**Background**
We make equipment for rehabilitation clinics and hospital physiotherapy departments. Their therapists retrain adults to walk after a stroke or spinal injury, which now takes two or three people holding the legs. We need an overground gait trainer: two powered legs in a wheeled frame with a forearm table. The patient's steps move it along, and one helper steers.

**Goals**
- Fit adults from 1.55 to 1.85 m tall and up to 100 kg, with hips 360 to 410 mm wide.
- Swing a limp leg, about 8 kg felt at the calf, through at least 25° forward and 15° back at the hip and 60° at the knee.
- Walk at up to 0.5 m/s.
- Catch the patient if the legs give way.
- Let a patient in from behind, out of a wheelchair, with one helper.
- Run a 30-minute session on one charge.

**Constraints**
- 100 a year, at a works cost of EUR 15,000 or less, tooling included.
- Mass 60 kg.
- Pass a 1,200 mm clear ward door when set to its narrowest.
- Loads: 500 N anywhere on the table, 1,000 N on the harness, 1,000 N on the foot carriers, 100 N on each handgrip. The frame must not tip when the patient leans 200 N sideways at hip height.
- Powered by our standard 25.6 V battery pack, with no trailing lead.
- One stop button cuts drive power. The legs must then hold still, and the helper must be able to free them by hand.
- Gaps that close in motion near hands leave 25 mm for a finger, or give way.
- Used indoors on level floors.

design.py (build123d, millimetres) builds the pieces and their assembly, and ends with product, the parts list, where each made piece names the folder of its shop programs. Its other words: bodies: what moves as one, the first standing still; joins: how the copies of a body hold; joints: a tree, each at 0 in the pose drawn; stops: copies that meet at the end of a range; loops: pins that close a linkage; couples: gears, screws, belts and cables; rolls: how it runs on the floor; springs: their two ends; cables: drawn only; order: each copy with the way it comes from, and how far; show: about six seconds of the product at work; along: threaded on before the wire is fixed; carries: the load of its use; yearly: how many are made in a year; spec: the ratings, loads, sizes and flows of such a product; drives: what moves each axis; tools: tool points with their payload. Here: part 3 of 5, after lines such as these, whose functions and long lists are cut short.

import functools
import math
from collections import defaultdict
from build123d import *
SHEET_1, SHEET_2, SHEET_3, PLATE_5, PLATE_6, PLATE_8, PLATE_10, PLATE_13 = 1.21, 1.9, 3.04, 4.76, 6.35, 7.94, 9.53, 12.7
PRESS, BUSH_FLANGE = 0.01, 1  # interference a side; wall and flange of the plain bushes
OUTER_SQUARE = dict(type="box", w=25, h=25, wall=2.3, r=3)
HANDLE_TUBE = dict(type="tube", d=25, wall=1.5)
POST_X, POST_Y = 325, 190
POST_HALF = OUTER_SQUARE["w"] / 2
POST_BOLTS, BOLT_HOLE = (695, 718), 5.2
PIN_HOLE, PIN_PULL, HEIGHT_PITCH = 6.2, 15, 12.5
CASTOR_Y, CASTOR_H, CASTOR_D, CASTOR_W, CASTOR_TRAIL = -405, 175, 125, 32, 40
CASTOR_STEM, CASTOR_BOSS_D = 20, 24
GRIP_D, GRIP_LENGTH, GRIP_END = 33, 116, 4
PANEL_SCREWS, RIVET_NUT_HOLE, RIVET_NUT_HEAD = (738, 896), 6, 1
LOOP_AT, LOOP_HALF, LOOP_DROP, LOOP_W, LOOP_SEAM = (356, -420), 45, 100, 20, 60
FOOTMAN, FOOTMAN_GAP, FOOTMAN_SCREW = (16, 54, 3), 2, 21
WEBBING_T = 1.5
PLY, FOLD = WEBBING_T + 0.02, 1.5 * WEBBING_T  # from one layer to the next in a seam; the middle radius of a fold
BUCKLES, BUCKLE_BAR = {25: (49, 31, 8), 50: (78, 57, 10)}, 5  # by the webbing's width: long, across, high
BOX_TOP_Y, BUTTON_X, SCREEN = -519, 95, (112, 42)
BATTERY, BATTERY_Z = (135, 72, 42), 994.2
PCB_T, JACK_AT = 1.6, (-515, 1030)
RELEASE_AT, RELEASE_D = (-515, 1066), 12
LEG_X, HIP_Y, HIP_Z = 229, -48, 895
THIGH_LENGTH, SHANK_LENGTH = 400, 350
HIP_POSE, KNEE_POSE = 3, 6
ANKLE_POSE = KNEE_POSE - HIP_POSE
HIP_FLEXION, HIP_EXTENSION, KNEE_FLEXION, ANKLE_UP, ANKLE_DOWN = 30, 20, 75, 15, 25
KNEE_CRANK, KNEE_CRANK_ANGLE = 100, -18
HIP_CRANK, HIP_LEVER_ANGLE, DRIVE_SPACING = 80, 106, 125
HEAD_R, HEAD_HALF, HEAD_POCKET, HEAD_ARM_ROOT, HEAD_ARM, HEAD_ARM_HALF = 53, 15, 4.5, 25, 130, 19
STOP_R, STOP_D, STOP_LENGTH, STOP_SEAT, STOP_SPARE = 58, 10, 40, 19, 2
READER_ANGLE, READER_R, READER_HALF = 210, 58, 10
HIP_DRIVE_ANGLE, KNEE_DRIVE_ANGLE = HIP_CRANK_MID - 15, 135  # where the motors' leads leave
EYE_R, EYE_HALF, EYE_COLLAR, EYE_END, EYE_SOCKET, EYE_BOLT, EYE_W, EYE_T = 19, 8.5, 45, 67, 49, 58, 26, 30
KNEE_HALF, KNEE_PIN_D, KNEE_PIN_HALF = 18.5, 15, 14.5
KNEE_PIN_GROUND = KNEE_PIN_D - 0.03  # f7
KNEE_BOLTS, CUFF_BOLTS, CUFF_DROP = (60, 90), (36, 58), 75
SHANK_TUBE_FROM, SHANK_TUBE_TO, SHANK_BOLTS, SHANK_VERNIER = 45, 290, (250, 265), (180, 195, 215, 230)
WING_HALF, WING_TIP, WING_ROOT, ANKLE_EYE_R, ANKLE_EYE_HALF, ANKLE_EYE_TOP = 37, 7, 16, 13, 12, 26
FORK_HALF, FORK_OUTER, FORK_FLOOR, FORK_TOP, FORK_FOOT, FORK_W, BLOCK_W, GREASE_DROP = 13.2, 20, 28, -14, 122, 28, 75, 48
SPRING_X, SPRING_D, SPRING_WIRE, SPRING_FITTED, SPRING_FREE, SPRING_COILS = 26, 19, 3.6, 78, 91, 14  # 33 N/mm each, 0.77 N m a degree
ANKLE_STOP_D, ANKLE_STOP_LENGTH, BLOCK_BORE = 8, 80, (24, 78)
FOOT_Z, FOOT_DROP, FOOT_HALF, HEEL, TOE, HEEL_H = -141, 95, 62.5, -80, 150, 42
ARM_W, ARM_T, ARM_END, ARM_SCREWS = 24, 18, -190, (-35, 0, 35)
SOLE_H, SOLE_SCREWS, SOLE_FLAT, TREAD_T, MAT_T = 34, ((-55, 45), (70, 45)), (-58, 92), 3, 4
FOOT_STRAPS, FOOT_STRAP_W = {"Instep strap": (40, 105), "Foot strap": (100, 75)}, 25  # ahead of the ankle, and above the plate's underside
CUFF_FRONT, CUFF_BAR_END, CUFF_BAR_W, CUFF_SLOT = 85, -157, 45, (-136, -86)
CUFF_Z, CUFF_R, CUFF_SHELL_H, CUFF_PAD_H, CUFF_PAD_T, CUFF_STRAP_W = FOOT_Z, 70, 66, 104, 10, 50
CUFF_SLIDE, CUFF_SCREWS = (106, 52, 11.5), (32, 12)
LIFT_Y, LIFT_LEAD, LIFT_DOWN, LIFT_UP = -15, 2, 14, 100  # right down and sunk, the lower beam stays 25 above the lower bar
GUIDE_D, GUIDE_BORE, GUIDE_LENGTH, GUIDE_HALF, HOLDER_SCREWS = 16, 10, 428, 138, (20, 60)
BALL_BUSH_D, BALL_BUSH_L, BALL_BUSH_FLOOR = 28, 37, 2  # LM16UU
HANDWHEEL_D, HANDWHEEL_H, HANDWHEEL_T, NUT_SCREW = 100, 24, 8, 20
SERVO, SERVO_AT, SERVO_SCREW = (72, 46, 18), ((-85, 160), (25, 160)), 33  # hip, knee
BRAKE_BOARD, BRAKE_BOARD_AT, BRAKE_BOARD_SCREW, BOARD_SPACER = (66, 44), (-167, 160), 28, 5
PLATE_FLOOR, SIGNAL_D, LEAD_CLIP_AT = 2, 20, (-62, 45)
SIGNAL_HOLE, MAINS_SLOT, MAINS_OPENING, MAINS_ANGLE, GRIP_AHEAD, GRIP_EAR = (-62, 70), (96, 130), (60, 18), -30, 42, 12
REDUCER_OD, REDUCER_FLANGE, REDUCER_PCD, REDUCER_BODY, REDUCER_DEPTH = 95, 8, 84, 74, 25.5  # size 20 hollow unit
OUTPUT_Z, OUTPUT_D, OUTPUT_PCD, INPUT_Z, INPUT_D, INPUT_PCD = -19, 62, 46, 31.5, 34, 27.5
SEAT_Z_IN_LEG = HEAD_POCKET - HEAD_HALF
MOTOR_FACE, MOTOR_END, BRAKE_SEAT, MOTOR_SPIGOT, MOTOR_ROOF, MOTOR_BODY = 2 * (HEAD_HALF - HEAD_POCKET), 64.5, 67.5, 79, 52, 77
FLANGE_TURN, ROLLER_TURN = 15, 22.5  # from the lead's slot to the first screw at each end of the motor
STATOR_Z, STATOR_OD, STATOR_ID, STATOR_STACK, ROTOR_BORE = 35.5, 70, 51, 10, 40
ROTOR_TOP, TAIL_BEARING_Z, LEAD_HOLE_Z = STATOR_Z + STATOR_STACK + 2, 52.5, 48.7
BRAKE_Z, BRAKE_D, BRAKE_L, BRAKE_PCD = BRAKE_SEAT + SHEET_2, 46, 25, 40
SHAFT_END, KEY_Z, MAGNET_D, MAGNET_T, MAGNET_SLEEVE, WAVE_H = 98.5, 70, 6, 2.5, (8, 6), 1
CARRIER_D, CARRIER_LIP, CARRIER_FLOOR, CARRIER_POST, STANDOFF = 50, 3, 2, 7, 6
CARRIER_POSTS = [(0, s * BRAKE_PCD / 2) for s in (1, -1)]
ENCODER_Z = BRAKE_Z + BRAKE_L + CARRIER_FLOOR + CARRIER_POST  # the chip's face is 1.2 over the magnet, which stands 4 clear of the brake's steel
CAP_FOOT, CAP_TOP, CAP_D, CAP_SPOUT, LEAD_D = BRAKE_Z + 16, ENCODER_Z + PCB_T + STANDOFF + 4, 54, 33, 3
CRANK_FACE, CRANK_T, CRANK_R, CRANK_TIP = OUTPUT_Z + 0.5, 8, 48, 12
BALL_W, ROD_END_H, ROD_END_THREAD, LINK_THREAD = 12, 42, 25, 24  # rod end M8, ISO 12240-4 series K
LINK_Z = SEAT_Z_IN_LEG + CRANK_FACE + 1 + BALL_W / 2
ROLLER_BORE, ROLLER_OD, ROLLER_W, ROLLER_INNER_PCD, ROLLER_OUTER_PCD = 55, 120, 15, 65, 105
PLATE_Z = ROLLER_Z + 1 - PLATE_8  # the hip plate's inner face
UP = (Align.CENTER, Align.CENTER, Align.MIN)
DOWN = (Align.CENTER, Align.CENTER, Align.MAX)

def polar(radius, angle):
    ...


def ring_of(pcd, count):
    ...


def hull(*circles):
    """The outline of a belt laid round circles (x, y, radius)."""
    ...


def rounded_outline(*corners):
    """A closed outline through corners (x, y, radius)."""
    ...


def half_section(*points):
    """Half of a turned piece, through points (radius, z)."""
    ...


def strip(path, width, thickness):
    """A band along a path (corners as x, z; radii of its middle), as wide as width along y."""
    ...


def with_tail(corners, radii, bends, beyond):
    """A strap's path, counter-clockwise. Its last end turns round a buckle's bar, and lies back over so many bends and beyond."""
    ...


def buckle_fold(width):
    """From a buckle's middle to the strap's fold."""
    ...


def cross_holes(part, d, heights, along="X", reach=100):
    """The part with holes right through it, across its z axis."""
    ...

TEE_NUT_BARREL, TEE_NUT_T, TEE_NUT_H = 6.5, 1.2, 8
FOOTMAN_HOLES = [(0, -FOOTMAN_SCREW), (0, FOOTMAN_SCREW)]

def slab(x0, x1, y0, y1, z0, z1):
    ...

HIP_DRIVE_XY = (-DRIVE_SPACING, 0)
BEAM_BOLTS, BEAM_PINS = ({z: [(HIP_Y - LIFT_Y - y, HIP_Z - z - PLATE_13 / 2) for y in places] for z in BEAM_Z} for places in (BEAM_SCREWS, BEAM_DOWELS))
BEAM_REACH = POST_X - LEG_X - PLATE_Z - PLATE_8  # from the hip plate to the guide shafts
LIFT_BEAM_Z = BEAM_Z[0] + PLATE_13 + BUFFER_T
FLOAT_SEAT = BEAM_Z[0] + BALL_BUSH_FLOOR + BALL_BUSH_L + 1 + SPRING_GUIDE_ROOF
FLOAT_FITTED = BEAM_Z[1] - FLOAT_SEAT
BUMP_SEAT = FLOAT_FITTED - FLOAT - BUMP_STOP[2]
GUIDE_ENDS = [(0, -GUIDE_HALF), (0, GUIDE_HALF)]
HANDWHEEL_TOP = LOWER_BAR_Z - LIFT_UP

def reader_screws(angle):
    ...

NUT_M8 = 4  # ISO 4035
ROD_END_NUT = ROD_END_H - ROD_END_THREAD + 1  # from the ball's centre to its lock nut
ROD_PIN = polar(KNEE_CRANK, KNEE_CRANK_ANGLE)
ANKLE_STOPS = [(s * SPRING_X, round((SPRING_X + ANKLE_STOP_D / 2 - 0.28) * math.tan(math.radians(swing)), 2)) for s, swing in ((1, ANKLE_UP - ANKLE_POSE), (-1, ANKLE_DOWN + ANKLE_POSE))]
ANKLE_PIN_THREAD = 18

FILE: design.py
def make_ankle_pin(stock=0):
    r, z = KNEE_PIN_GROUND / 2 + stock, FORK_OUTER
    end = [(r, z - 0.5), (r - 0.5, z), (3, z), (3, z - ANKLE_PIN_THREAD), (0, z - ANKLE_PIN_THREAD)]
    with BuildPart() as pin:  # lies in both cheeks; M6 at each end
        revolve(half_section(*[(x, -z) for x, z in end[::-1]], *end), Axis.Z)
    return pin.part


def make_ankle_spring():
    with BuildPart() as spring:
        Cylinder(SPRING_D / 2, SPRING_FITTED, align=UP)
        Hole(SPRING_D / 2 - SPRING_WIRE)
    return spring.part


FOOT_PATH = ([(TOE, PLATE_5 / 2), (HEEL, PLATE_5 / 2), (HEEL, HEEL_H)], 5.5 + PLATE_5 / 2)
SOLE_BOLTS = [(x, s * y) for x, y in SOLE_SCREWS for s in (1, -1)]
ARM_BOLTS = [(0, y) for y in ARM_SCREWS]


def foot_outline(heel, inset=0):
    return rounded_outline((heel, inset - FOOT_HALF, 4), (TOE - inset, inset - FOOT_HALF, 40), (TOE - inset, FOOT_HALF - inset, 40), (heel, FOOT_HALF - inset, 4))


def make_foot_plate():
    with BuildPart() as plate:
        add(strip(FOOT_PATH, 2 * FOOT_HALF, PLATE_5))
        fillet(plate.edges().filter_by(Axis.Z).group_by(Axis.X)[-1], 40)
        fillet(plate.edges().filter_by(Axis.X).group_by(Axis.Z)[-1], 20)
        with Locations(*ARM_BOLTS):
            Hole(3.3)
        with Locations(*SOLE_BOLTS):
            Hole(2.1)
    return plate.part


def make_foot_mat():
    with BuildPart() as mat:
        extrude(foot_outline(HEEL + 8, 2), MAT_T)
        with Locations(*ARM_BOLTS, *SOLE_BOLTS):
            Hole(6.5)
    return mat.part


def make_sole():
    rear, front, wall = HEEL + 8, TOE - 32, 3
    side = lambda t: rounded_outline((rear + t, 0, 0), (rear + t, 12 - SOLE_H + t / 2, 6), (SOLE_FLAT[0] - 3 + t / 2, t - SOLE_H, 6), (SOLE_FLAT[1] + 3 - t / 2, t - SOLE_H, 6), (front - t, 16 - SOLE_H + t / 2, 6), (front - t, 0, 0))
    with BuildPart() as sole:
        extrude(Plane.XZ * side(0), FOOT_HALF, both=True)
        extrude(Plane.XZ * side(wall), FOOT_HALF - wall, both=True, mode=Mode.SUBTRACT)
        for x in (-ARM_W / 2 - 1.6, ARM_W / 2 + 1.6, SOLE_SCREWS[1][0]):  # ribs
            add(slab(x - 1.25, x + 1.25, 1 - FOOT_HALF, FOOT_HALF - 1, 1 - SOLE_H, 0))
        add(slab(-ARM_W / 2 - 0.35, ARM_W / 2 + 0.35, -FOOT_HALF, FOOT_HALF, -ARM_T - 0.5, 0), mode=Mode.SUBTRACT)
        with Locations(*SOLE_BOLTS):
            Cylinder(5, SOLE_H - 1, align=DOWN)
            Hole(1.4, 14)
        with Locations(*[(x, 0) for x, _ in FOOT_STRAPS.values()]):
            Box(FOOT_STRAP_W + 2, 2 * FOOT_HALF, WEBBING_T + 0.3, align=DOWN, mode=Mode.SUBTRACT)  # the straps pass under the plate here
    return sole.part


def make_tread():
    with BuildPart() as tread:
        with BuildSketch():
            with Locations((sum(SOLE_FLAT) / 2, 0)):
                RectangleRounded(SOLE_FLAT[1] - SOLE_FLAT[0], 2 * FOOT_HALF - 2, 6)
        extrude(amount=TREAD_T)
    return tread.part


def foot_strap_path(name):
    """Right round the shoe and the plate."""
    x, top, under = FOOT_HALF + FOLD, FOOT_STRAPS[name][1], -WEBBING_T / 2
    return with_tail([(-5, top), (-x, top), (-x, under), (x, under), (x, top), (buckle_fold(FOOT_STRAP_W), top)], (38, FOLD, FOLD, 38), 1, 70)


def make_foot_strap():
    return strip(foot_strap_path("Foot strap"), FOOT_STRAP_W, WEBBING_T)


def make_instep_strap():
    return strip(foot_strap_path("Instep strap"), FOOT_STRAP_W, WEBBING_T)


# ================================================================ shank cuff, in the leg's frame
CUFF_BAR_PATH = ([(CUFF_BOLTS[0] - 10, -KNEE_HALF - PLATE_10 / 2), (CUFF_FRONT + PLATE_10 / 2, -KNEE_HALF - PLATE_10 / 2), (CUFF_FRONT + PLATE_10 / 2, CUFF_BAR_END)], 14.5 + PLATE_10 / 2)
CUFF_GROOVE = 2
CUFF_SEAT = CUFF_FRONT + CUFF_GROOVE - CUFF_SLIDE[2]  # where the slide lies on the shell
CUFF_HOLES = [(a * CUFF_SCREWS[0], b * CUFF_SCREWS[1]) for a in (1, -1) for b in (1, -1)]


def make_cuff_bar():
    with BuildPart() as bar:
        add(strip(CUFF_BAR_PATH, CUFF_BAR_W, PLATE_10))
        fillet(bar.edges().filter_by(Axis.X).group_by(Axis.Z)[0], 5)
        with BuildSketch(Plane.YZ.offset(CUFF_FRONT)):
            with Locations((0, sum(CUFF_SLOT) / 2)):
                SlotCenterToCenter(CUFF_SLOT[1] - CUFF_SLOT[0], 6.8, rotation=90)
        extrude(amount=PLATE_10, mode=Mode.SUBTRACT)
        with Locations(*[(x, 0) for x in CUFF_BOLTS]):
            Hole(2.75)
    return bar.part


def make_cuff_slide():
    length, width, thickness = CUFF_SLIDE
    with BuildPart() as slide:  # x is outward, z is forward
        with BuildSketch():
            RectangleRounded(length, width, 3)
        extrude(amount=thickness)
        with Locations((0, 0, thickness)):
            Box(length, CUFF_BAR_W + 0.4, 2 * CUFF_GROOVE, mode=Mode.SUBTRACT)
        with Locations((0, 0, thickness - CUFF_GROOVE)):
            with Locations(*CUFF_HOLES):
                CounterSinkHole(2.25, 4.6, counter_sink_angle=90)
            with Locations((CUFF_SLOT[0] - CUFF_Z, 0)):
                Hole(3)  # M6
    return slide.part


def make_cuff_shell():
    with BuildPart() as shell:  # x is forward, z runs along the shank
        with BuildSketch():
            Circle(CUFF_R)
            with Locations((CUFF_R / 4, 0)):
                Rectangle(CUFF_R, 2 * CUFF_R, align=(Align.MIN, Align.CENTER), mode=Mode.INTERSECT)
        extrude(amount=CUFF_SHELL_H / 2, both=True)
        add(slab(CUFF_R / 2, CUFF_SEAT, -CUFF_SCREWS[0] - 9, CUFF_SCREWS[0] + 9, -CUFF_SHELL_H / 2, CUFF_SHELL_H / 2))
        add(ring(2 * CUFF_R, 2 * (CUFF_R + WEBBING_T + 0.7), CUFF_STRAP_W + 2, -CUFF_STRAP_W / 2 - 1), mode=Mode.SUBTRACT)  # the strap's tunnel
        with BuildSketch():  # it is open under the slide
            Rectangle(CUFF_SEAT, 2 * CUFF_SCREWS[0] - 12, align=(Align.MIN, Align.CENTER))
            Circle(CUFF_R, mode=Mode.SUBTRACT)
        extrude(amount=CUFF_STRAP_W / 2 + 1, both=True, mode=Mode.SUBTRACT)
        Hole(CUFF_R - 3)
        with Locations(*[Location((CUFF_SEAT, y, z), (0, 90, 0)) for y, z in CUFF_HOLES]):
            Hole(2.5, 8)  # M4 inserts
    return shell.part


def round_path(radius, start, end):
    """A band's path round the origin, from one angle to another, in four bends."""
    step = (end - start) / 4
    return [polar(radius, start), *[polar(radius / math.cos(math.radians(step / 2)), start + (k + 0.5) * step) for k in range(4)], polar(radius, end)], radius


CUFF_PAD_PATH = round_path(CUFF_R - 3 - CUFF_PAD_T / 2, -170, 170)
CUFF_STRAP_R = CUFF_R + WEBBING_T / 2
CUFF_STRAP_CORNERS = [polar(CUFF_STRAP_R / math.cos(math.radians(30)), angle) for angle in range(-150, 151, 60)]
CUFF_STRAP_PATH = with_tail([(-CUFF_STRAP_R, -5), *CUFF_STRAP_CORNERS, (-CUFF_STRAP_R, buckle_fold(CUFF_STRAP_W))], (3, *[CUFF_STRAP_R] * 4, 3), 2, 48)


def make_cuff_pad():
    return strip(CUFF_PAD_PATH, CUFF_PAD_H, CUFF_PAD_T)


def make_cuff_strap():
    return strip(CUFF_STRAP_PATH, CUFF_STRAP_W, WEBBING_T)


# ================================================================ bought pieces
CAP_HEADS = {3: (5.5, 3, 2.5), 4: (7, 4, 3), 5: (8.5, 5, 4), 6: (10, 6, 5)}  # ISO 4762: across, high, key
BUTTON_HEADS = {4: (7.6, 2.2, 2.5), 5: (9.5, 2.75, 3), 6: (10.5, 3.3, 4), 8: (14, 4.4, 5)}  # ISO 7380
PAN_HEADS = {2.9: (5.5, 2.4), 3.5: (6.6, 2.9)}
NUT_H, LOCK_NUT_H, LOW_NUT_H = 4.7, 6.2, 5  # ISO 4032, ISO 7040 and DIN 985, M5
WASHER_T = {5: 1, 6: 1.6}  # ISO 7089


def turned(*points):
    with BuildPart() as part:
        revolve(half_section(*points), Axis.Z)
    return part.part


def ring(bore, outside, length, start=0):
    return turned((bore / 2, start), (outside / 2, start), (outside / 2, start + length), (bore / 2, start + length))


def with_socket(part, key, top, depth):
    with BuildPart() as screw:
        add(part)
        with BuildSketch(Plane.XY.offset(top)):
            RegularPolygon(key / 2, 6, major_radius=False)
        extrude(amount=-depth, mode=Mode.SUBTRACT)
    return screw.part


def make_cap_screw(d, length):
    across, high, key = CAP_HEADS[d]
    return with_socket(turned((0, -length), (d / 2, -length), (d / 2, 0), (across / 2, 0), (across / 2, high), (0, high)), key, high, high / 2)


def make_button_screw(d, length):
    across, high, key = BUTTON_HEADS[d]
    return with_socket(turned((0, -length), (d / 2, -length), (d / 2, 0), (across / 2, 0), (across / 2, 0.2 * high), (0.4 * across, 0.7 * high), (0.25 * across, high), (0, high)), key, high, 0.7 * high)


def make_countersunk_screw(d, length):
    return with_socket(turned((0, -length), (d / 2, -length), (d / 2, -0.62 * d), (1.12 * d, 0), (0, 0)), 2.5, 0, 1.8)


def make_set_screw(d, length):
    return with_socket(turned((0, -length), (d / 2 - 0.6, -length), (d / 2, 0.6 - length), (d / 2, 0), (0, 0)), d / 2, 0, 2.3)


def make_tapping_screw(d, length):
    across, high = PAN_HEADS[d]
    return turned((0, -length), (0.1 * d, -length), (d / 2, 0.8 * d - length), (d / 2, 0), (across / 2, 0), (across / 2, 0.6 * high), (across / 3, high), (0, high))


def make_shoulder_screw(d, length, m, neck, thread, head, high):
    return with_socket(turned((0, -thread), (m / 2, -thread), (m / 2, -neck), (0.38 * m, -neck), (0.38 * m, 0), (d / 2, 0), (d / 2, length), (head / 2, length), (head / 2, length + high), (0, length + high)), d / 2, length + high, 0.6 * high)


def make_nut(d, flats, high):
    with BuildPart() as nut:
        with BuildSketch():
            RegularPolygon(flats / 2, 6, major_radius=False)
            Circle(d / 2, mode=Mode.SUBTRACT)
        extrude(amount=high)
    return nut.part


def make_pin(d, length):
    return turned((0, 0), (d / 2 - 0.3, 0), (d / 2, 0.8), (d / 2, length - 0.8), (d / 2 - 0.3, length), (0, length))


def make_bush(bore, length, flange):
    """As sold: 0.06 larger than its seat."""
    outside, foot = round(bore) / 2 + BUSH_FLANGE + 0.03, BUSH_FLANGE - length
    return turned((bore / 2, foot), (outside - 0.25, foot), (outside, foot + 0.6), (outside, 0), (flange / 2, 0), (flange / 2, BUSH_FLANGE), (bore / 2, BUSH_FLANGE))


def make_rivet_nut():  # without the collar that folds up behind the wall
    return turned((2, -10), (2.6, -10), (RIVET_NUT_HOLE / 2, -9.6), (RIVET_NUT_HOLE / 2, 0), (4.5, 0), (4.5, RIVET_NUT_HEAD), (2.35, RIVET_NUT_HEAD), (2.35, -5.5), (2, -5.5))


def make_tee_nut():
    return turned((2.5, TEE_NUT_T - TEE_NUT_H), (TEE_NUT_BARREL / 2, TEE_NUT_T - TEE_NUT_H), (TEE_NUT_BARREL / 2, 0), (8.5, 0), (8.5, TEE_NUT_T), (2.5, TEE_NUT_T))


def make_locking_pin(grip):  # without the sprung ball near its tip, which keeps it in
    return turned((0, -grip - 7), (2.1, -grip - 7), (3, -grip - 6), (3, 0), (5, 0), (5, 2), (3.5, 3), (3.5, 6), (6, 7), (6, 9), (0, 9))


def make_footman_loop():
    across, length, foot = FOOTMAN
    with BuildPart() as loop:  # z = 0 lies on the board
        with BuildSketch():
            RectangleRounded(across, length, 6)
        extrude(amount=-foot)
        Box(across, LOOP_W + 2 + 2 * foot, FOOTMAN_GAP + foot, align=DOWN)
        Box(across, LOOP_W + 2, FOOTMAN_GAP, align=DOWN, mode=Mode.SUBTRACT)
        with Locations(*FOOTMAN_HOLES):
            Hole(2.75)
    return loop.part


def make_guide_shaft():
    r, bore = GUIDE_D / 2 - 0.015, GUIDE_BORE / 2
    return cross_holes(turned((bore, 0), (r - 0.5, 0), (r, 1.5), (r, GUIDE_LENGTH - 1.5), (r - 0.5, GUIDE_LENGTH), (bore, GUIDE_LENGTH)), BOLT_HOLE, [POST_HALF])


def make_ball_bush():
    r, bore = BALL_BUSH_D / 2, GUIDE_D / 2
    groove = [(r, 5.25), (r - 0.5, 5.25), (r - 0.5, 6.85), (r, 6.85)]
    end = [(bore, 0), (r - 0.5, 0), (r, 0.5), *groove]
    return turned(*end, *[(x, BALL_BUSH_L - z) for x, z in end[::-1]])

def make_standoff():
    d, pitch, flats = 3, 0.5, 5.5
    with BuildPart() as standoff:
        Cylinder(0.59 * flats, STANDOFF, align=UP)
        chamfer(standoff.edges().filter_by(GeomType.CIRCLE), 0.08 * flats)
        with BuildSketch():
            RegularPolygon(flats / 2, 6, major_radius=False, rotation=30)
        extrude(amount=STANDOFF, mode=Mode.INTERSECT)
        with Locations((0, 0, STANDOFF)):
            Cylinder(d / 2, 4.5, align=DOWN, mode=Mode.SUBTRACT)
        Cylinder(d / 2 - 0.65 * pitch, 1.5 * pitch, align=DOWN)  # undercut
        with Locations((0, 0, -1.5 * pitch)):
            Cylinder(d / 2, STANDOFF - 1.5 * pitch, align=DOWN)
        chamfer(standoff.edges().group_by(Axis.Z)[0], 0.6 * pitch)
    return standoff.part


def make_wave_washer():
    bore, outside, sheet = 15.3, 18.6, 0.25
    wave = (WAVE_H + 0.2 - sheet) / 2
    rims = [Edge.make_spline([(*polar(d / 2, a), wave + polar(wave, 3 * a)[0]) for a in range(0, 360, 10)], periodic=True) for d in (bore, outside)]
    with BuildPart() as washer:  # drawn 0.2 over its working height
        extrude(Face.make_surface_from_curves(*rims), sheet, dir=(0, 0, 1))
    return washer.part


def make_round_plug(stock):
    r, ribs = stock["d"] / 2, stock["d"] / 2 - stock["wall"] + 0.3
    return turned((0, 1), (r - 3.5, 1), (r - 3.5, -13), (ribs - 1, -13), (ribs, -11), (ribs, 0), (r, 0), (r, 2), (r - 2, 3.5), (0, 4))


def make_square_plug():
    inside = 2 * (POST_HALF - OUTER_SQUARE["wall"] + 0.3)
    with BuildPart() as plug:
        with BuildSketch():
            RectangleRounded(2 * POST_HALF, 2 * POST_HALF, OUTER_SQUARE["r"])
        extrude(amount=4)
        with BuildSketch():
            RectangleRounded(inside, inside, 1)
            Rectangle(inside - 3, inside - 3, mode=Mode.SUBTRACT)
        extrude(amount=-13)
    return plug.part


def make_grip():
    with BuildPart() as grip:  # z = 0 is the tube's end
        with Locations((0, 0, GRIP_END)):
            Cylinder(GRIP_D / 2, GRIP_LENGTH, align=DOWN)
        fillet(grip.edges().filter_by(GeomType.CIRCLE).sort_by(Axis.Z)[-1], 7)
        Cylinder(0.97 * HANDLE_TUBE["d"] / 2, GRIP_LENGTH, align=DOWN, mode=Mode.SUBTRACT)
    return grip.part


def make_grommet():
    with BuildPart() as grommet:
        for grow, start, length in ((0, 0, PLATE_8), (4, -1.5, 1.5), (4, PLATE_8, 1.5)):
            with BuildSketch(Plane.XY.offset(start)):
                SlotOverall(MAINS_OPENING[0] + grow, MAINS_OPENING[1] + grow)
                SlotOverall(MAINS_OPENING[0] - 4, MAINS_OPENING[1] - 4, mode=Mode.SUBTRACT)
            extrude(amount=length)
    return grommet.part


def make_round_grommet():
    with BuildPart() as grommet:
        with Locations((0, 0, 1), (0, 0, -PLATE_FLOOR - 1)):
            Cylinder(12.5, 2)
        fillet(grommet.edges(), 0.8)
        Cylinder(SIGNAL_D / 2, PLATE_FLOOR, align=DOWN)
        Hole(7.5)
        fillet(grommet.edges().filter_by(GeomType.CIRCLE).filter_by(lambda e: abs(e.radius - 7.5) < 0.01), 0.4)
    return grommet.part


def make_cord_grip(d):
    r = d / 2 + 1.5
    with BuildPart() as clip:  # a P-clip; the cable runs along x
        extrude(Plane.YZ * hull((0, r, r), (0, 1, 1), (4, 1, 1)), 5, both=True)
        add(slab(-5, 5, 0, GRIP_EAR + 5, 0, 2.4))
        with Locations(Location((0, 0, r), (0, 90, 0))):
            Hole(d / 2)
        with Locations((0, GRIP_EAR)):
            Hole(2.2)
    return clip.part


def make_buckle(width, length, across, high):
    """Closed, with both halves as one solid; an end that is sewn to it lies on its back and isn't threaded"""
    with BuildPart() as buckle:
        with BuildSketch():
            RectangleRounded(length, across, 2.2)
        extrude(amount=high)
        chamfer(buckle.edges().group_by(Axis.Z)[-1], 1.5)
        with Locations((length / 2, 0), (-length / 2, 0)):
            Box(2 * (BUCKLE_BAR + 4), width + 1, 3 * high, mode=Mode.SUBTRACT)
        with BuildSketch(Plane.XZ):  # the bars on which the webbing locks
            with Locations(*[(s * (length - BUCKLE_BAR) / 2, WEBBING_T) for s in (1, -1)]):
                SlotOverall(BUCKLE_BAR, 2 * WEBBING_T)
        extrude(amount=(width + 1) / 2, both=True)
        with Locations((0, 0, high / 2 - 0.5)):
            Box(length - 24, across, 3.5, mode=Mode.SUBTRACT)  # the catches are pressed in here
    return buckle.part


# A castor's z = 0 is the face under its stem, and its wheel trails toward +x.
AXLE = (CASTOR_TRAIL, 0, CASTOR_D / 2 - CASTOR_H)
CASTOR_HUB, CASTOR_RIM = 36, 94


def make_castor_head():
    return turned((0, CASTOR_STEM), (6, CASTOR_STEM), (6, 0), (27, 0), (30, -2), (30, -7), (25, -9), (6, -9), (6, -22), (10, -22), (10, -25), (0, -25))


def make_castor_fork():
    half = CASTOR_HUB / 2
    with BuildPart() as fork:
        extrude(Plane.XZ * hull((-15, -32, 12), (35, -32, 12), (AXLE[0], AXLE[2], 13), (5, -85, 18)), half + 3, both=True)
        with Locations((0, 0, -24)):
            Box(200, CASTOR_HUB, 150, align=DOWN, mode=Mode.SUBTRACT)
        with Locations((0, 0, -9.1)):
            Cylinder(27, 12.8, align=DOWN)
        with Locations((0, 0, -21.9)):
            Cylinder(12, 5, align=DOWN, mode=Mode.SUBTRACT)
        Hole(6.05)
        extrude(Plane.XZ * rounded_outline((30, -24, 0), (74, -28, 5), (90, -48, 3), (100, -48, 1), (100, -54, 1), (85, -55, 4), (68, -42, 4), (30, -40, 0)), half + 1, both=True)  # the brake pedal
        with Locations(Location(AXLE, (90, 0, 0))):
            Cylinder(4, CASTOR_HUB + 6)
            with Locations((0, 0, half + 5), (0, 0, -half - 5)):
                Cylinder(6.5, 4)
        with Locations(*[Location((x, s * (half + 3.5), -34), (90, 0, 0)) for x in (16, 32) for s in (1, -1)]):
            Cylinder(3, 1)  # the brake's rivets
    return fork.part


def make_castor_hub():
    half, rim = CASTOR_HUB / 2 - 0.2, CASTOR_RIM / 2
    side = [(4.03, half), (12, half), (14, 12), (rim - 6, 12), (rim - 4, CASTOR_W / 2 - 1), (rim, CASTOR_W / 2 - 1)]
    return turned(*side, *[(r, -z) for r, z in side[::-1]])


def make_castor_tyre():
    with BuildPart() as tyre:
        add(ring(CASTOR_RIM, CASTOR_D, CASTOR_W, -CASTOR_W / 2))
        fillet(tyre.edges().filter_by(GeomType.CIRCLE).group_by(SortBy.RADIUS)[-1], 11)
    return tyre.part


# The lead screw's z = 0 is its upper shoulder.
LIFT_SHOULDER = LIFT_BEAM_Z - BUSH_FLANGE
LIFT_THREAD, LIFT_JOURNAL = LIFT_SHOULDER - HANDWHEEL_TOP, PLATE_13 + 2.1
LIFT_NUT_H, LIFT_NUT_FLANGE = 24, 6


def make_lead_screw():
    foot = -LIFT_THREAD - HANDWHEEL_H
    with BuildPart() as screw:
        revolve(half_section((0, foot), (3.99, foot), (3.99, -LIFT_THREAD), (6, -LIFT_THREAD), (6, 0), (3.98, 0), (3.98, LIFT_JOURNAL), (3, LIFT_JOURNAL), (3, LIFT_JOURNAL + 10), (0, LIFT_JOURNAL + 10)), Axis.Z)
        add(slab(3.3, 5, -4, 4, -LIFT_THREAD - 12, -LIFT_THREAD - 2), mode=Mode.SUBTRACT)
    return screw.part


def make_lead_nut():
    with BuildPart() as nut:
        extrude(hull((-NUT_SCREW, 0, 6), (0, 0, 13), (NUT_SCREW, 0, 6)), LIFT_NUT_FLANGE)
        Cylinder(11, LIFT_NUT_H, align=UP)
        Hole(6)
        with Locations((-NUT_SCREW, 0), (NUT_SCREW, 0)):
            Hole(2.75)
    return nut.part


# In the reducer's own frame the output looks up.
def make_reducer_housing():
    body, top, seat = REDUCER_BODY / 2, -OUTPUT_Z - 1, OUTPUT_D / 2 + 0.45
    with BuildPart() as case:
        revolve(half_section((13.45, -REDUCER_DEPTH), (body - 0.8, -REDUCER_DEPTH), (body, 0.8 - REDUCER_DEPTH), (body, 0), (REDUCER_OD / 2, 0), (REDUCER_OD / 2, REDUCER_FLANGE), (body, REDUCER_FLANGE),
                             (body, top - 0.8), (body - 0.8, top), (seat, top), (seat, 2), (13.45, 2)), Axis.Z)
        with PolarLocations(REDUCER_PCD / 2, 12):
            Hole(1.75)
    return case.part


def make_reducer_output():
    with BuildPart() as disc:
        add(ring(26.9, OUTPUT_D, -2.3 - OUTPUT_Z, 2.3))
        with Locations((0, 0, -OUTPUT_Z)):
            Hole(15.5, 1)
            with PolarLocations(OUTPUT_PCD / 2, 8):
                Hole(2, 6)
    return disc.part


def make_reducer_input():
    with BuildPart() as shaft:
        revolve(half_section((10.5, 1 - OUTPUT_Z), (13, 1 - OUTPUT_Z), (13, -REDUCER_DEPTH - 0.4), (INPUT_D / 2, -REDUCER_DEPTH - 0.4), (INPUT_D / 2, -INPUT_Z), (10.5, -INPUT_Z)), Axis.Z)
        with Locations(*[(*p, -INPUT_Z) for p in ring_of(INPUT_PCD, 6)]):
            Cylinder(1.5, 4.5, align=UP, mode=Mode.SUBTRACT)
    return shaft.part


def make_stator():
    return ring(STATOR_ID, STATOR_OD, STATOR_STACK)


def make_windings():
    with BuildPart() as windings:
        for z in (-5, STATOR_STACK):
            add(ring(STATOR_ID + 2.6, STATOR_OD - 4, 5, z))
        ends = windings.edges().filter_by(GeomType.CIRCLE).group_by(Axis.Z)
        chamfer(ends[0] + ends[-1], 1.5)
        with Locations((0, 0, -5), (0, 0, STATOR_STACK + 5)):
            with PolarLocations(30, 18):
                Box(9, 1, 7.5, mode=Mode.SUBTRACT)  # between the coils
    return windings.part


def make_rotor():
    return ring(ROTOR_BORE, STATOR_ID - 1.2, STATOR_STACK + 4, -2)


def make_brake_body():
    with BuildPart() as body:
        add(ring(11.5, BRAKE_D, BRAKE_L - 4, 4))
        with PolarLocations(BRAKE_PCD / 2, 3):
            Cylinder(2.5, 4, align=UP)
            Hole(1.6)
    return body.part


def make_brake_disc():
    with BuildPart() as disc:
        revolve(half_section((3, 0), (16.5, 0), (16.5, 3.95), (5.25, 3.95), (5.25, 8), (3, 8)), Axis.Z)
        add(slab(0, 4, -1, 1, 0, 8), mode=Mode.SUBTRACT)
    return disc.part


def make_key():
    with BuildPart() as key:
        with BuildSketch():
            SlotOverall(8, 2)
        extrude(amount=2)
    return key.part


def make_magnet():
    return turned((0, 0), (MAGNET_D / 2, 0), (MAGNET_D / 2, MAGNET_T), (0, MAGNET_T))


def tail_race(edge, gap):
    """A ring of the 6800 bearing; the row of balls is drawn as a ridge on the inner one."""
    r = 6.45 + gap
    return turned((edge, 0), (r, 0), (r, 1.5), (r + 1, 2.5), (r, 3.5), (r, 5), (edge, 5))


ROLLER_PITCH, ROLLER_SINK = 85, 5.4


def make_roller_outer_ring():
    r, c = ROLLER_PITCH / 2 + 0.25, ROLLER_W / 2
    with BuildPart() as outer:
        revolve(half_section((r, 0), (ROLLER_OD / 2, 0), (ROLLER_OD / 2, ROLLER_W), (r, ROLLER_W), (r, c + 4.2), (r + 4.2, c), (r, c - 4.2)), Axis.Z)
        with Locations(*[(*p, ROLLER_W) for p in ring_of(ROLLER_OUTER_PCD, 8)]):
            CounterBoreHole(2.75, 4.75, ROLLER_SINK)
    return outer.part


def make_roller_inner_ring():
    r, c = ROLLER_PITCH / 2, ROLLER_W / 2
    with BuildPart() as inner:  # the row of rollers is drawn as a ridge on this ring
        revolve(half_section((ROLLER_BORE / 2, 0), (r - 0.25, 0), (r - 0.25, c - 4.2), (r, c - 4.2), (r + 4.2, c), (r, c + 4.2), (r - 0.25, c + 4.2), (r - 0.25, ROLLER_W), (ROLLER_BORE / 2, ROLLER_W)), Axis.Z)
        with Locations(*ring_of(ROLLER_INNER_PCD, 8)):
            Hole(2.75)
    return inner.part


READER_T, READER_OUT = 13, 64


def make_encoder_reader():
    with BuildPart() as reader:
        add(slab(CRANK_R - 2, READER_OUT, -READER_HALF - 4, READER_HALF + 4, -READER_T, 0))
        Hole(CRANK_R + 0.5)
        with Locations(*reader_screws(0)):
            Hole(1.7)
    return reader.part


def make_rod_end():
    with BuildPart() as eye:  # its bore runs along y and its stud down
        Cylinder(12, 9, rotation=(90, 0, 0))
        fillet(eye.edges().filter_by(GeomType.CIRCLE), 1.35)
        add(turned((0, -10), (4.6, -10), (4.5, -13), (4, ROD_END_THREAD - ROD_END_H), (4, -ROD_END_H), (0, -ROD_END_H)))
        Sphere(7.97, mode=Mode.SUBTRACT)
    return eye.part


def make_rod_end_ball():
    with BuildPart() as ball:
        Sphere(7.94)
        Box(20, BALL_W, 20, mode=Mode.INTERSECT)
        Cylinder(4, BALL_W, rotation=(90, 0, 0), mode=Mode.SUBTRACT)
    return ball.part


SERVO_BASE, SERVO_BODY = 3, 58


def make_servo_drive():
    with BuildPart() as servo:
        Box(*SERVO[:2], SERVO_BASE, align=UP)
        Box(SERVO_BODY, *SERVO[1:], align=UP)
        with Locations((-SERVO_SCREW, 0), (SERVO_SCREW, 0)):
            Hole(1.7)
    return servo.part


def make_battery():
    with BuildPart() as pack:
        Box(*BATTERY, align=(Align.CENTER, Align.MIN, Align.MIN))
        fillet(pack.edges().filter_by(Axis.X), 4)
    return pack.part


def make_screen():
    with BuildPart() as screen:
        with BuildSketch():
            RectangleRounded(*SCREEN, 3)
        extrude(amount=2)
        Box(SCREEN[0] - 8, SCREEN[1] - 8, 10, align=DOWN)
    return screen.part


STOP_TRAVEL, STOP_DEPTH = 4, 28


def make_stop_body():
    return turned((0, -STOP_DEPTH), (7.9, -STOP_DEPTH), (7.9, -9.5), (8, -9.5), (8, 0), (10, 0), (10, 5), (6.7, 5), (6.7, 0), (0, 0))


def make_stop_head():
    with BuildPart() as head:
        revolve(half_section((0, STOP_TRAVEL), (6.6, STOP_TRAVEL), (6.6, 13), (15, 13), (15, 27), (0, 27)), Axis.Z)
        fillet(head.edges().filter_by(GeomType.CIRCLE).sort_by(Axis.Z)[-1], 7)
    return head.part


RELEASE_TRAVEL, RELEASE_DEPTH = 1.5, 23


def make_release_body():
    r, floor = RELEASE_D / 2, -1 - RELEASE_TRAVEL
    return turned((0, -RELEASE_DEPTH), (3, -RELEASE_DEPTH), (3, -18), (r - 1, -18), (r - 1, -12), (r, -12), (r, 0), (r + 1, 0), (r + 1, 0.7), (r + 0.2, 1.5), (4.6, 1.5), (4.6, floor), (0, floor))


def make_release_head():
    return turned((0, -1), (4.5, -1), (4.5, 1.8), (0, 1.8))


def make_rocker_switch():
    with BuildPart() as switch:
        Box(21, 15, 2, align=UP)
        Box(19, 12.7, 11, align=DOWN)
        Box(7.8, 4.8, 17.1, align=DOWN)
        extrude(Plane.XZ * Face(Wire.make_polygon([(-8.3, 2), (8.3, 2), (8.3, 5.1), (-8.3, 3.1)])), 5, both=True)
    return switch.part


def make_charge_socket():
    return turned((0, -13), (3.25, -13), (3.25, -8), (4, -8), (4, 0), (5, 0), (5, 2), (2.8, 2), (2.8, -7), (0, -7))


SOCKET_BACK, SOCKET_FRONT, PLUG_START, PLUG_END, BOOT_END = 13.5, 13, 5.5, 47, 77  # GX20, from the panel's back


def make_leg_socket():
    return turned((0, -SOCKET_BACK), (6.5, -SOCKET_BACK), (6.5, -8.5), (10, -8.5), (10, -2.5), (12, -2.5), (12, 0), (10, 0), (10, SOCKET_FRONT), (8.5, SOCKET_FRONT), (8.5, 1), (0, 1))


def make_leg_plug():
    return turned((0, 2), (8.35, 2), (8.35, SOCKET_FRONT), (10, SOCKET_FRONT), (10, PLUG_START), (11.75, PLUG_START), (11.75, 17.5), (10.5, 17.5), (10.5, 36), (7, 39), (7, PLUG_END), (0, PLUG_END))


def make_plug_boot():
    return turned((0, PLUG_END), (7, PLUG_END), (7, PLUG_END + 6), (5, BOOT_END), (0, BOOT_END))  # moulded on the cable


# ================================================================ where each copy stands, what it moves with, and when it goes in
PLACES, BODIES, JOINS = defaultdict(list), defaultdict(list, frame=[]), []
JOINTS, STOPS, LOOPS, COUPLES, SPRINGS, DRIVES, TOOLS, WHEELS, CABLES = ([] for _ in range(9))
HOME, FLIP = Location(), Rot(180, 0, 0)
X, Y, Z = Vector(1, 0, 0), Vector(0, 1, 0), Vector(0, 0, 1)


def frame_at(origin, x_dir, z_dir):
    return Location(Plane(origin, x_dir=x_dir, z_dir=z_dir))


def way_in(frame, way):
    return (frame * Pos(way)).position - frame.position


class Side:
    """The left side as it is laid out here, or its mirror image."""

    def __init__(self, hand):
        self.hand, self.sign = hand, -1 if hand == "right" else 1
        self.turn_over = FLIP if hand == "right" else HOME  # for a piece that is symmetric about its own XY plane

    def __call__(self, name):
        return f"{self.hand} {name}"

    def seen(self, v):
        return Vector(self.sign * v.X, v.Y, v.Z)

    def point(self, frame, *at):
        return [round(c, 4) for c in self.seen((frame * Pos(*at or (0, 0, 0))).position)]

    def way(self, frame, way):
        return [round(c, 6) for c in self.seen(way_in(frame, Vector(way)))]

    def place(self, frame):
        return frame_at(self.seen(frame.position), self.seen(way_in(frame, X)), self.seen(way_in(frame, Z)))


LEFT, RIGHT = Side("left"), Side("right")


class Bench:
    """Pieces that are put together aside, step by step. A way is given in the frame of what comes in."""

    def __init__(self, name, side=LEFT, body="frame"):
        self.name, self.side, self.body, self.steps = name, side, body, []

    def enter(self, piece, frame, body):
        PLACES[piece].append(self.side.place(frame))
        BODIES[body or self.body].append(name := f"{piece}-{len(PLACES[piece])}")
        return name

    def step(self, names, frame, come, travel, **more):
        if not self.steps or more:
            move = more
        elif isinstance(come, list):
            move = {"path": [self.side.way(frame, leg) for leg in come]}
        else:
            move = {"from": self.side.way(frame, come), "travel": travel}
        self.steps.append({"put": names, **move})

    def put(self, piece, frame, come=Z, travel=60, body=None, join=None, **more):
        name = self.enter(piece, frame, body)
        self.step([name], frame, come, travel, **more)
        JOINS.extend([name, other, join[0]] for other in (join or ())[1:])
        return name

    def put_all(self, piece, frames, come=Z, travel=60, body=None, join=None):
        """Copies that come in side by side."""
        names = [self.enter(piece, frame, body) for frame in frames]
        self.step(names, frames[0], come, travel)
        JOINS.extend([name, other, join[0]] for name in names for other in (join or ())[1:])
        return names

    def put_unit(self, *parts, come=Z, travel=60):
        """The parts (piece, frame, body) of one bought unit."""
        names = [self.enter(*part) for part in parts]
        self.step(names, parts[0][1], come, travel)
        return names

    def take(self, bench, frame=HOME, come=Z, travel=100, **more):
        self.steps.append({"group": bench.name, "steps": bench.steps})
        self.step([f"@{bench.name}"], frame, come, travel, **more)

    def bolt(self, frames, grip, length, body=None, nut="Nut M5"):
        """M5 button screws along z through something that is grip thick, with their nuts. Plain nuts take medium thread lock."""
        self.put_all(f"Button screw M5x{length}", [f * Pos(0, 0, grip / 2) for f in frames], travel=length + 10, body=body)
        self.put_all(nut, [f * FLIP * Pos(0, 0, grip / 2) for f in frames], travel=15, body=body)


def spread(frame, points, z=0):
    return [frame * Pos(*tuple(p)[:2], z) for p in points]


def joint(name, kind, on, moves, at, axis, **more):
    JOINTS.append({"name": name, "type": kind, "on": on, "moves": moves, "at": at, "axis": axis, **more})


def stop(name, at, *between):
    STOPS.append({"joint": name, "at": at, "between": list(between)})


def cable(side, d, *through, ends=(None, None)):
    """through: body, frame and a point in it; ends: the ways in which it leaves and arrives, in their frames."""
    points = [Vector(side.point(frame, *at)) for _, frame, at in through]
    ways = [((b - a).normalized() + (c - b).normalized()).normalized() for a, b, c in zip(points, points[1:], points[2:])]
    ways = [side.way(through[0][1], ends[0]), *ways, side.way(through[-1][1], ends[1])]
    CABLES.append({"d": d, "finish": "black rubber", "through": [[body, list(point), [round(c, 4) for c in way]] for (body, *_), point, way in zip(through, points, ways)]})


def lock(bench, name, on, frame, grip):
    """A pin that is pulled out by hand before its tubes slide."""
    pin = bench.put(f"Locking pin 6x{grip}", frame, travel=grip + PIN_PULL, body=name)
    joint(name, "slide", on, name, bench.side.point(frame), bench.side.way(frame, Z), range=[0, grip + PIN_PULL], loose=True)
    return pin


def tapped(d, pitch, points, start, end, male=False):
    return [{"male": male, "d": d, "pitch": pitch, "from": [x, y, start], "to": [x, y, end]} for x, y in points]


# ---------------------------------------------------------------- the leg's frames
HIP = frame_at((LEG_X, HIP_Y, HIP_Z), -Y, X)
THIGH = HIP * Rot(0, 0, -HIP_POSE)
SHANK = THIGH * Pos(0, THIGH_LENGTH) * Rot(0, 0, KNEE_POSE)
FOOT = SHANK * Pos(0, SHANK_LENGTH) * Rot(0, 0, -ANKLE_POSE)
ROD = THIGH * Pos(*polar(KNEE_CRANK, KNEE_CRANK_ANGLE + KNEE_POSE))
HIP_DRIVE = HIP * Pos(*HIP_DRIVE_XY)
LINK = HIP_DRIVE * Pos(*polar(HIP_CRANK, HIP_LEVER_ANGLE - HIP_POSE), LINK_Z)
CUFF = SHANK * Pos(0, CUFF_DROP, CUFF_Z)
FOOT_PLATE = FOOT * Pos(0, FOOT_DROP, FOOT_Z) * Rot(90, 0, 0)
ALONG = frame_at((0, 0, 0), Z, Y)  # turns a link's own z down the leg
SEAT = Pos(0, 0, SEAT_Z_IN_LEG)
MOTOR_LEAD, BRAKE_LEAD = (STATOR_OD / 2 - 2, 0, LEAD_HOLE_Z), (BRAKE_D / 2, 0, BRAKE_Z + 18)
ENCODER_LEAD = (CARRIER_D / 2, 0, ENCODER_Z - 1.5)
TAIL_TURN = {"hip": -60, "knee": 60}  # the brake's and the encoder's leads leave between two screws, this far from the motor's
MOTORS = {"hip": HIP_DRIVE * SEAT * Rot(0, 0, HIP_DRIVE_ANGLE), "knee": THIGH * SEAT * Rot(0, 0, KNEE_DRIVE_ANGLE)}


def drive(side, name, ratio, mount, mount_frame, crank_frame, stops, reader_angle, fixed):
    """One drive module on its mount, from the reducer's crank to the motor, without its brake and encoder. All its screws take medium thread lock."""
    rotor, output = side(f"{name} rotor"), side(f"{name} crank")
    bench, axis = Bench(side(f"{name} drive"), side, fixed), MOTORS[name]
    mount = bench.put(mount, mount_frame)
    bench.put_all("Dowel pin 10x40", spread(mount_frame, [polar(STOP_R, a) for a in stops], STOP_SEAT - HEAD_HALF - STOP_LENGTH), -Z, 30, join=("press", mount))
    reducer, flange = f"{name.capitalize()} reducer", axis * Rot(0, 0, FLANGE_TURN) * FLIP
    _, flexspline, wave = bench.put_unit((f"{reducer} housing", flange, fixed), (f"{reducer} output", crank_frame * SEAT * FLIP, output), (f"{reducer} input", axis * FLIP, rotor), travel=90)

    spindle = Bench(side(f"{name} spindle"), side, rotor)
    shaft = spindle.put("Rotor shaft", axis)
    magnets = spindle.put(f"{name.capitalize()} motor rotor", axis * Pos(0, 0, STATOR_Z), travel=70, join=("glue", shaft))
    tail = axis * Pos(0, 0, TAIL_BEARING_Z)
    _, inner = spindle.put_unit(("Tail bearing outer ring", tail, fixed), ("Tail bearing inner ring", tail, rotor))
    JOINS.append([inner, shaft, "press"])
    spindle.put("Brake key", axis * frame_at((1.8, 0, KEY_Z + 4), Z, X), travel=10, join=("press", shaft))
    bench.take(spindle, axis, travel=20)
    bench.put_all("Cap screw M3x20", spread(axis, ring_of(INPUT_PCD, 6), ROTOR_TOP), travel=80, body=rotor)

    motor = Bench(side(f"{name} motor"), side, fixed)
    housing = motor.put("Motor housing", axis)
    motor.put("Wave washer", tail * Pos(0, 0, 5), -Z)
    stator, _ = motor.put_unit(*[(piece, axis * Pos(0, 0, STATOR_Z), fixed) for piece in (f"{name.capitalize()} motor stator", f"{name.capitalize()} motor windings")], come=-Z)
    JOINS.append([stator, housing, "glue"])
    motor.put("Lead bush", axis, -Z, 40, join=("glue", housing))
    bench.take(motor, axis, travel=90)
    bench.put_all("Cap screw M3x35", spread(flange, ring_of(REDUCER_PCD, 12), REDUCER_FLANGE), travel=60)

    arm, face = Bench(side(f"{name} arm"), side, output), crank_frame * SEAT * Pos(0, 0, CRANK_FACE)
    lever = arm.put(f"{name.capitalize()} crank", face)
    arm.put("Encoder ring", face, travel=40, join=("glue", lever))
    bench.take(arm, face, -Z, 50)
    bench.put_all("Cap screw M4x12", spread(face * FLIP, ring_of(OUTPUT_PCD, 8), CRANK_T), travel=25, body=output)
    reader = mount_frame * Rot(0, 0, reader_angle) * Pos(0, 0, -HEAD_HALF)
    bench.put("Encoder reader", reader, -Z, 40)
    bench.put_all("Cap screw M3x20", spread(reader * FLIP, reader_screws(0), READER_T), travel=35)

    turn = side.way(HOME, X * side.sign * (-1 if name == "hip" else 1))
    joint(output, "hinge", fixed, output, side.point(crank_frame), turn)
    joint(rotor, "hinge", fixed, rotor, side.point(axis), turn)
    COUPLES.append({"follows": rotor, "drive": output, "ratio": -ratio, "between": [wave, flexspline], "unit": True})
    return bench, [stator, magnets], shaft


def drive_tail(bench, name, fixed, shaft):
    """Brake and motor encoder, fitted from outside once their drive is on the hip plate."""
    axis, rotor, top = MOTORS[name], bench.side(f"{name} rotor"), BRAKE_Z + BRAKE_L
    leads, brake = axis * Rot(0, 0, TAIL_TURN[name]), axis * Pos(0, 0, BRAKE_Z)
    bench.put("Friction plate", axis * Pos(0, 0, BRAKE_SEAT), travel=40, body=fixed)
    bench.put_unit(("Brake body", brake, fixed), ("Brake disc", brake, rotor), travel=40)
    bench.put("Encoder carrier", leads * Pos(0, 0, top), travel=15, body=fixed)
    bench.put_all("Cap screw M3x35", spread(axis, ring_of(BRAKE_PCD, 3), top + CARRIER_FLOOR), travel=50, body=fixed)
    sleeve = bench.put("Magnet sleeve", axis * Pos(0, 0, SHAFT_END + MAGNET_T), travel=15, body=rotor, join=("glue", shaft))
    bench.put("Encoder magnet", axis * Pos(0, 0, SHAFT_END), travel=15, body=rotor, join=("glue", sleeve, shaft))
    bench.put("Encoder board", leads * Rot(0, 0, 180) * Pos(0, 0, ENCODER_Z + PCB_T) * FLIP, -Z, 15, body=fixed)
    bench.put_all("Standoff M3x6", spread(leads, CARRIER_POSTS, ENCODER_Z + PCB_T), travel=15, body=fixed)
    bench.put("Encoder cap", leads, travel=40, body=fixed)
    bench.put_all("Cap screw M3x8", spread(leads, CARRIER_POSTS, CAP_TOP), travel=20, body=fixed)


def clip(bench, piece, frame):
    """A P-clip and its screw; the cable runs along x."""
    bench.put(piece, frame * Rot(0, 0, 90 - 90 * bench.side.sign), travel=20)
    bench.put("Button screw M4x10", frame * Pos(0, GRIP_EAR, 2.4), travel=25)


def rod_end(bench, frame, ball_body):
    """A rod end, with its stud along x, and its lock nut."""
    bench.put("Lock nut M8", frame * frame_at((ROD_END_NUT + NUT_M8, 0, 0), Y, -X), travel=15)
    eye = frame * frame_at((0, 0, 0), Y, -X)
    bench.put_unit(("Rod end", eye, None), ("Rod end ball", eye, ball_body), travel=40)


def thigh_rod(side, name, eye, frame, body):
    """The lower half of a thigh rod: a slider and an eye with two bushes."""
    bench, eye_frame = Bench(side(name), side, body), frame * Pos(0, THIGH_LENGTH) * Rot(0, 0, -90)
    eye = bench.put(eye, eye_frame * side.turn_over)
    for end in (eye_frame, eye_frame * FLIP):
        bench.put("Bush 15", end * Pos(0, 0, EYE_HALF), travel=20, join=("press", eye))
    bench.put("Thigh slider", frame * ALONG, -Z, 30)
    bench.bolt([frame * Pos(0, THIGH_LENGTH - EYE_BOLT)], EYE_T, 35)
    return bench, eye


def cuff(side):
    bench, upright = Bench(side("cuff"), side, side("shank")), CUFF * Rot(90, 0, 0)
    slide = CUFF * frame_at((CUFF_SEAT, 0, 0), Z, X)
    shell = bench.put("Cuff shell", upright)
    bench.put_all("Insert M4", spread(slide, CUFF_HOLES), travel=15, join=("press", shell))  # set with heat
    strap = bench.put("Cuff strap", CUFF, in_place="threaded", join=("tie", shell))
    bench.put("Buckle 50", CUFF * frame_at((-CUFF_R - WEBBING_T, 0, 0), Z, -X), along=strap, join=("sew", strap))
    bench.put("Cuff pad", CUFF, Y, 110, join=("glue", shell))
    bench.put("Cuff slide", slide, travel=20)
    floor = CUFF_SLIDE[2] - CUFF_GROOVE
    bench.put_all("Countersunk screw M4x16", spread(slide, CUFF_HOLES, floor), travel=25)
    bench.put("Cuff bar", SHANK * Pos(0, CUFF_DROP), [X * 5, Z * 120])
    clamp = slide * Pos(CUFF_SLOT[0] - CUFF_Z, 0, floor + PLATE_10)
    bench.put("Washer M6", clamp, travel=10)
    bench.put("Button screw M6x20", clamp * Pos(0, 0, WASHER_T[6]), travel=30)
    TOOLS.append({"on": shell, "at": side.point(CUFF), "payload_kg": 8})  # the user's leg in swing
    return bench


def wound_up(side, height=60):
    """The handwheel's angle at which the leg hangs so much higher; at 60, toe and heel clear the floor."""
    return {side("handwheel"): 360 * height / LIFT_LEAD}


def foot(side):
    shank, body = side("shank"), side("foot")
    stem, upright = Bench(side("ankle stem"), side, shank), FOOT * Rot(90, 0, 0)
    link = stem.put("Ankle link", upright)
    for end in (FOOT, FOOT * FLIP):
        stem.put("Bush 15", end * Pos(0, 0, ANKLE_EYE_HALF), travel=20, join=("press", link))

    bench = Bench(body, side, body)
    block = bench.put(f"Ankle block {side.hand}", FOOT)
    up, down = bench.put_all("Dowel pin 8x80", [upright * Pos(x, 0, -top - ANKLE_STOP_LENGTH) for x, top in ANKLE_STOPS], travel=110, join=("press", block))
    for x in (-SPRING_X, SPRING_X):
        spring = bench.put("Ankle spring", upright * Pos(x, 0, -SPRING_FITTED), travel=90)
        SPRINGS.append({"copy": spring, "from": [body, side.point(FOOT, x, SPRING_FITTED, 0)], "to": [shank, side.point(FOOT, x, 0, 0)]})
    bench.take(stem, upright, travel=60)  # pressed down in a vice until the pin goes through
    bench.put("Ankle pin", FOOT, travel=50)
    for end in (FOOT, FOOT * FLIP):
        bench.put("Large washer M6", end * Pos(0, 0, FORK_OUTER), travel=15)
        bench.put("Button screw M6x16 with thread lock", end * Pos(0, 0, FORK_OUTER + WASHER_T[6]), travel=25)
    bench.put("Button screw M5x8", FOOT * Pos(-SPRING_X, GREASE_DROP, FORK_OUTER), travel=20)
    plate = bench.put("Foot plate", FOOT_PLATE, travel=40)
    bench.put_all("Button screw M6x16 with thread lock", spread(FOOT_PLATE, ARM_BOLTS, PLATE_5), travel=30)
    bench.put("Foot mat", FOOT_PLATE * Pos(0, 0, PLATE_5), travel=50, join=("glue", plate))
    for name, (x, top) in FOOT_STRAPS.items():
        band, across = Bench(side(name.lower()), side, body), FOOT_PLATE * Pos(x, 0) * Rot(0, 0, 90)
        strap = band.put(name, across, join=("tie", plate))
        band.put("Buckle 25", across * Pos(0, 0, top + WEBBING_T / 2), along=strap, join=("sew", strap))
        bench.take(band, FOOT_PLATE, X, 150)
    sole = bench.put("Sole", FOOT_PLATE, -Z, 40)
    bench.put_all("Tapping screw 3.5x16", spread(FOOT_PLATE, SOLE_BOLTS, PLATE_5), travel=30)
    bench.put("Tread", FOOT_PLATE * Pos(0, 0, -SOLE_H - TREAD_T), -Z, 20, join=("glue", sole))

    limits = [-ANKLE_DOWN - ANKLE_POSE, ANKLE_UP - ANKLE_POSE]
    joint(side("ankle"), "hinge", shank, body, side.point(FOOT), [-1, 0, 0], range=limits, after=wound_up(side))
    stop(side("ankle"), limits[0], link, down)
    stop(side("ankle"), limits[1], link, up)
    return bench


def lower_leg(side):
    bench = Bench(side("lower leg"), side, side("shank"))
    outer, inner = ("Knee shell A", "Knee shell B")[::side.sign]
    shell = bench.put(outer, SHANK)
    pins = [(0, 0), ROD_PIN]
    bench.put_all("Knee pin", spread(SHANK, pins), -Z, 40)
    bench.put_all("Button screw M6x16 with thread lock", spread(SHANK, pins, KNEE_HALF), travel=30)
    thigh, eye = thigh_rod(side, "thigh foot", "Knee eye", THIGH, side("thigh"))
    rod, _ = thigh_rod(side, "rod foot", "Link eye", ROD, side("knee rod"))
    for half in (thigh, rod):
        bench.take(half, SHANK, -Z, 60)
    stop(side("knee"), -KNEE_POSE, eye, shell)
    bench.put("Shank tube", SHANK * ALONG, -X, 40)
    bench.put(inner, SHANK * FLIP, travel=40)
    bench.put_all("Button screw M6x16 with thread lock", spread(SHANK * FLIP, [(x, -y) for x, y in pins], KNEE_HALF), travel=30)
    bench.bolt(spread(SHANK, [(0, y) for y in KNEE_BOLTS]), 2 * KNEE_HALF, 45)
    bench.take(cuff(side), SHANK, -Z, 40)
    bench.bolt(spread(SHANK, [(x, CUFF_DROP) for x in CUFF_BOLTS], -PLATE_10 / 2), 2 * KNEE_HALF + PLATE_10, 55)
    bench.take(foot(side), SHANK, Y, 190)
    bench.bolt(spread(SHANK, [(0, y) for y in SHANK_BOLTS]), 2 * POST_HALF, 35, nut="Lock nut M5")
    return bench


INNER_FACE, OUTER_FACE = HIP * Pos(0, 0, PLATE_Z), HIP * Pos(0, 0, PLATE_Z + PLATE_8)
BRAKE_BOARD_FRAME = INNER_FACE * Pos(*BRAKE_BOARD_AT, -BOARD_SPACER) * FLIP


def carriage_beam(bench, plate, z, come):
    """A beam with its two ball bushes, dowelled and screwed to the hip plate."""
    side, place = bench.side, Pos(POST_X - BEAM_REACH, LIFT_Y, z)
    slider, shafts = Bench(side(f"beam at {z}"), side, bench.body), spread(place * Pos(BEAM_REACH, 0), GUIDE_ENDS)
    beam = slider.put("Carriage beam", place)
    slider.put_all("Ball bush", [at * Pos(0, 0, BALL_BUSH_FLOOR) for at in shafts], travel=25, join=("glue", beam))  # with retaining compound
    bench.take(slider, come=come, travel=40)
    bench.put_all("Dowel pin 5x20", spread(INNER_FACE, BEAM_PINS[z]), -Z, 25, join=("press", plate))
    bench.put_all("Cap screw M6x20", [f * FLIP for f in spread(INNER_FACE, BEAM_BOLTS[z])], travel=25)
    return beam


def lift(side):
    body = side("lift beam")
    bench, place = Bench(body, side, body), Pos(POST_X, LIFT_Y, LIFT_BEAM_Z)
    beam = bench.put("Lift beam", place)
    bench.put("Bush 8", place * Pos(0, 0, PLATE_13), travel=15, join=("press", beam))
    thrust = bench.put("Bush 8", place * FLIP, travel=15, join=("press", beam))
    buffers = bench.put_all("Float buffer", spread(place, GUIDE_ENDS), -Z, 15, join=("glue", beam))
    seats = spread(place, GUIDE_ENDS, FLOAT_SEAT - LIFT_BEAM_Z)
    guides = bench.put_all("Spring guide", seats, travel=25)
    bump_stops = [bench.put("Bump stop", seat * Pos(0, 0, BUMP_SEAT), travel=15, join=("glue", guide)) for seat, guide in zip(seats, guides)]
    for spring, seat in zip(bench.put_all("Float spring", seats, travel=120), seats):
        SPRINGS.append({"copy": spring, "from": [body, side.point(seat)], "to": [side("carriage"), side.point(seat, 0, 0, FLOAT_FITTED)]})
    return bench, thrust, buffers[0], bump_stops[0]
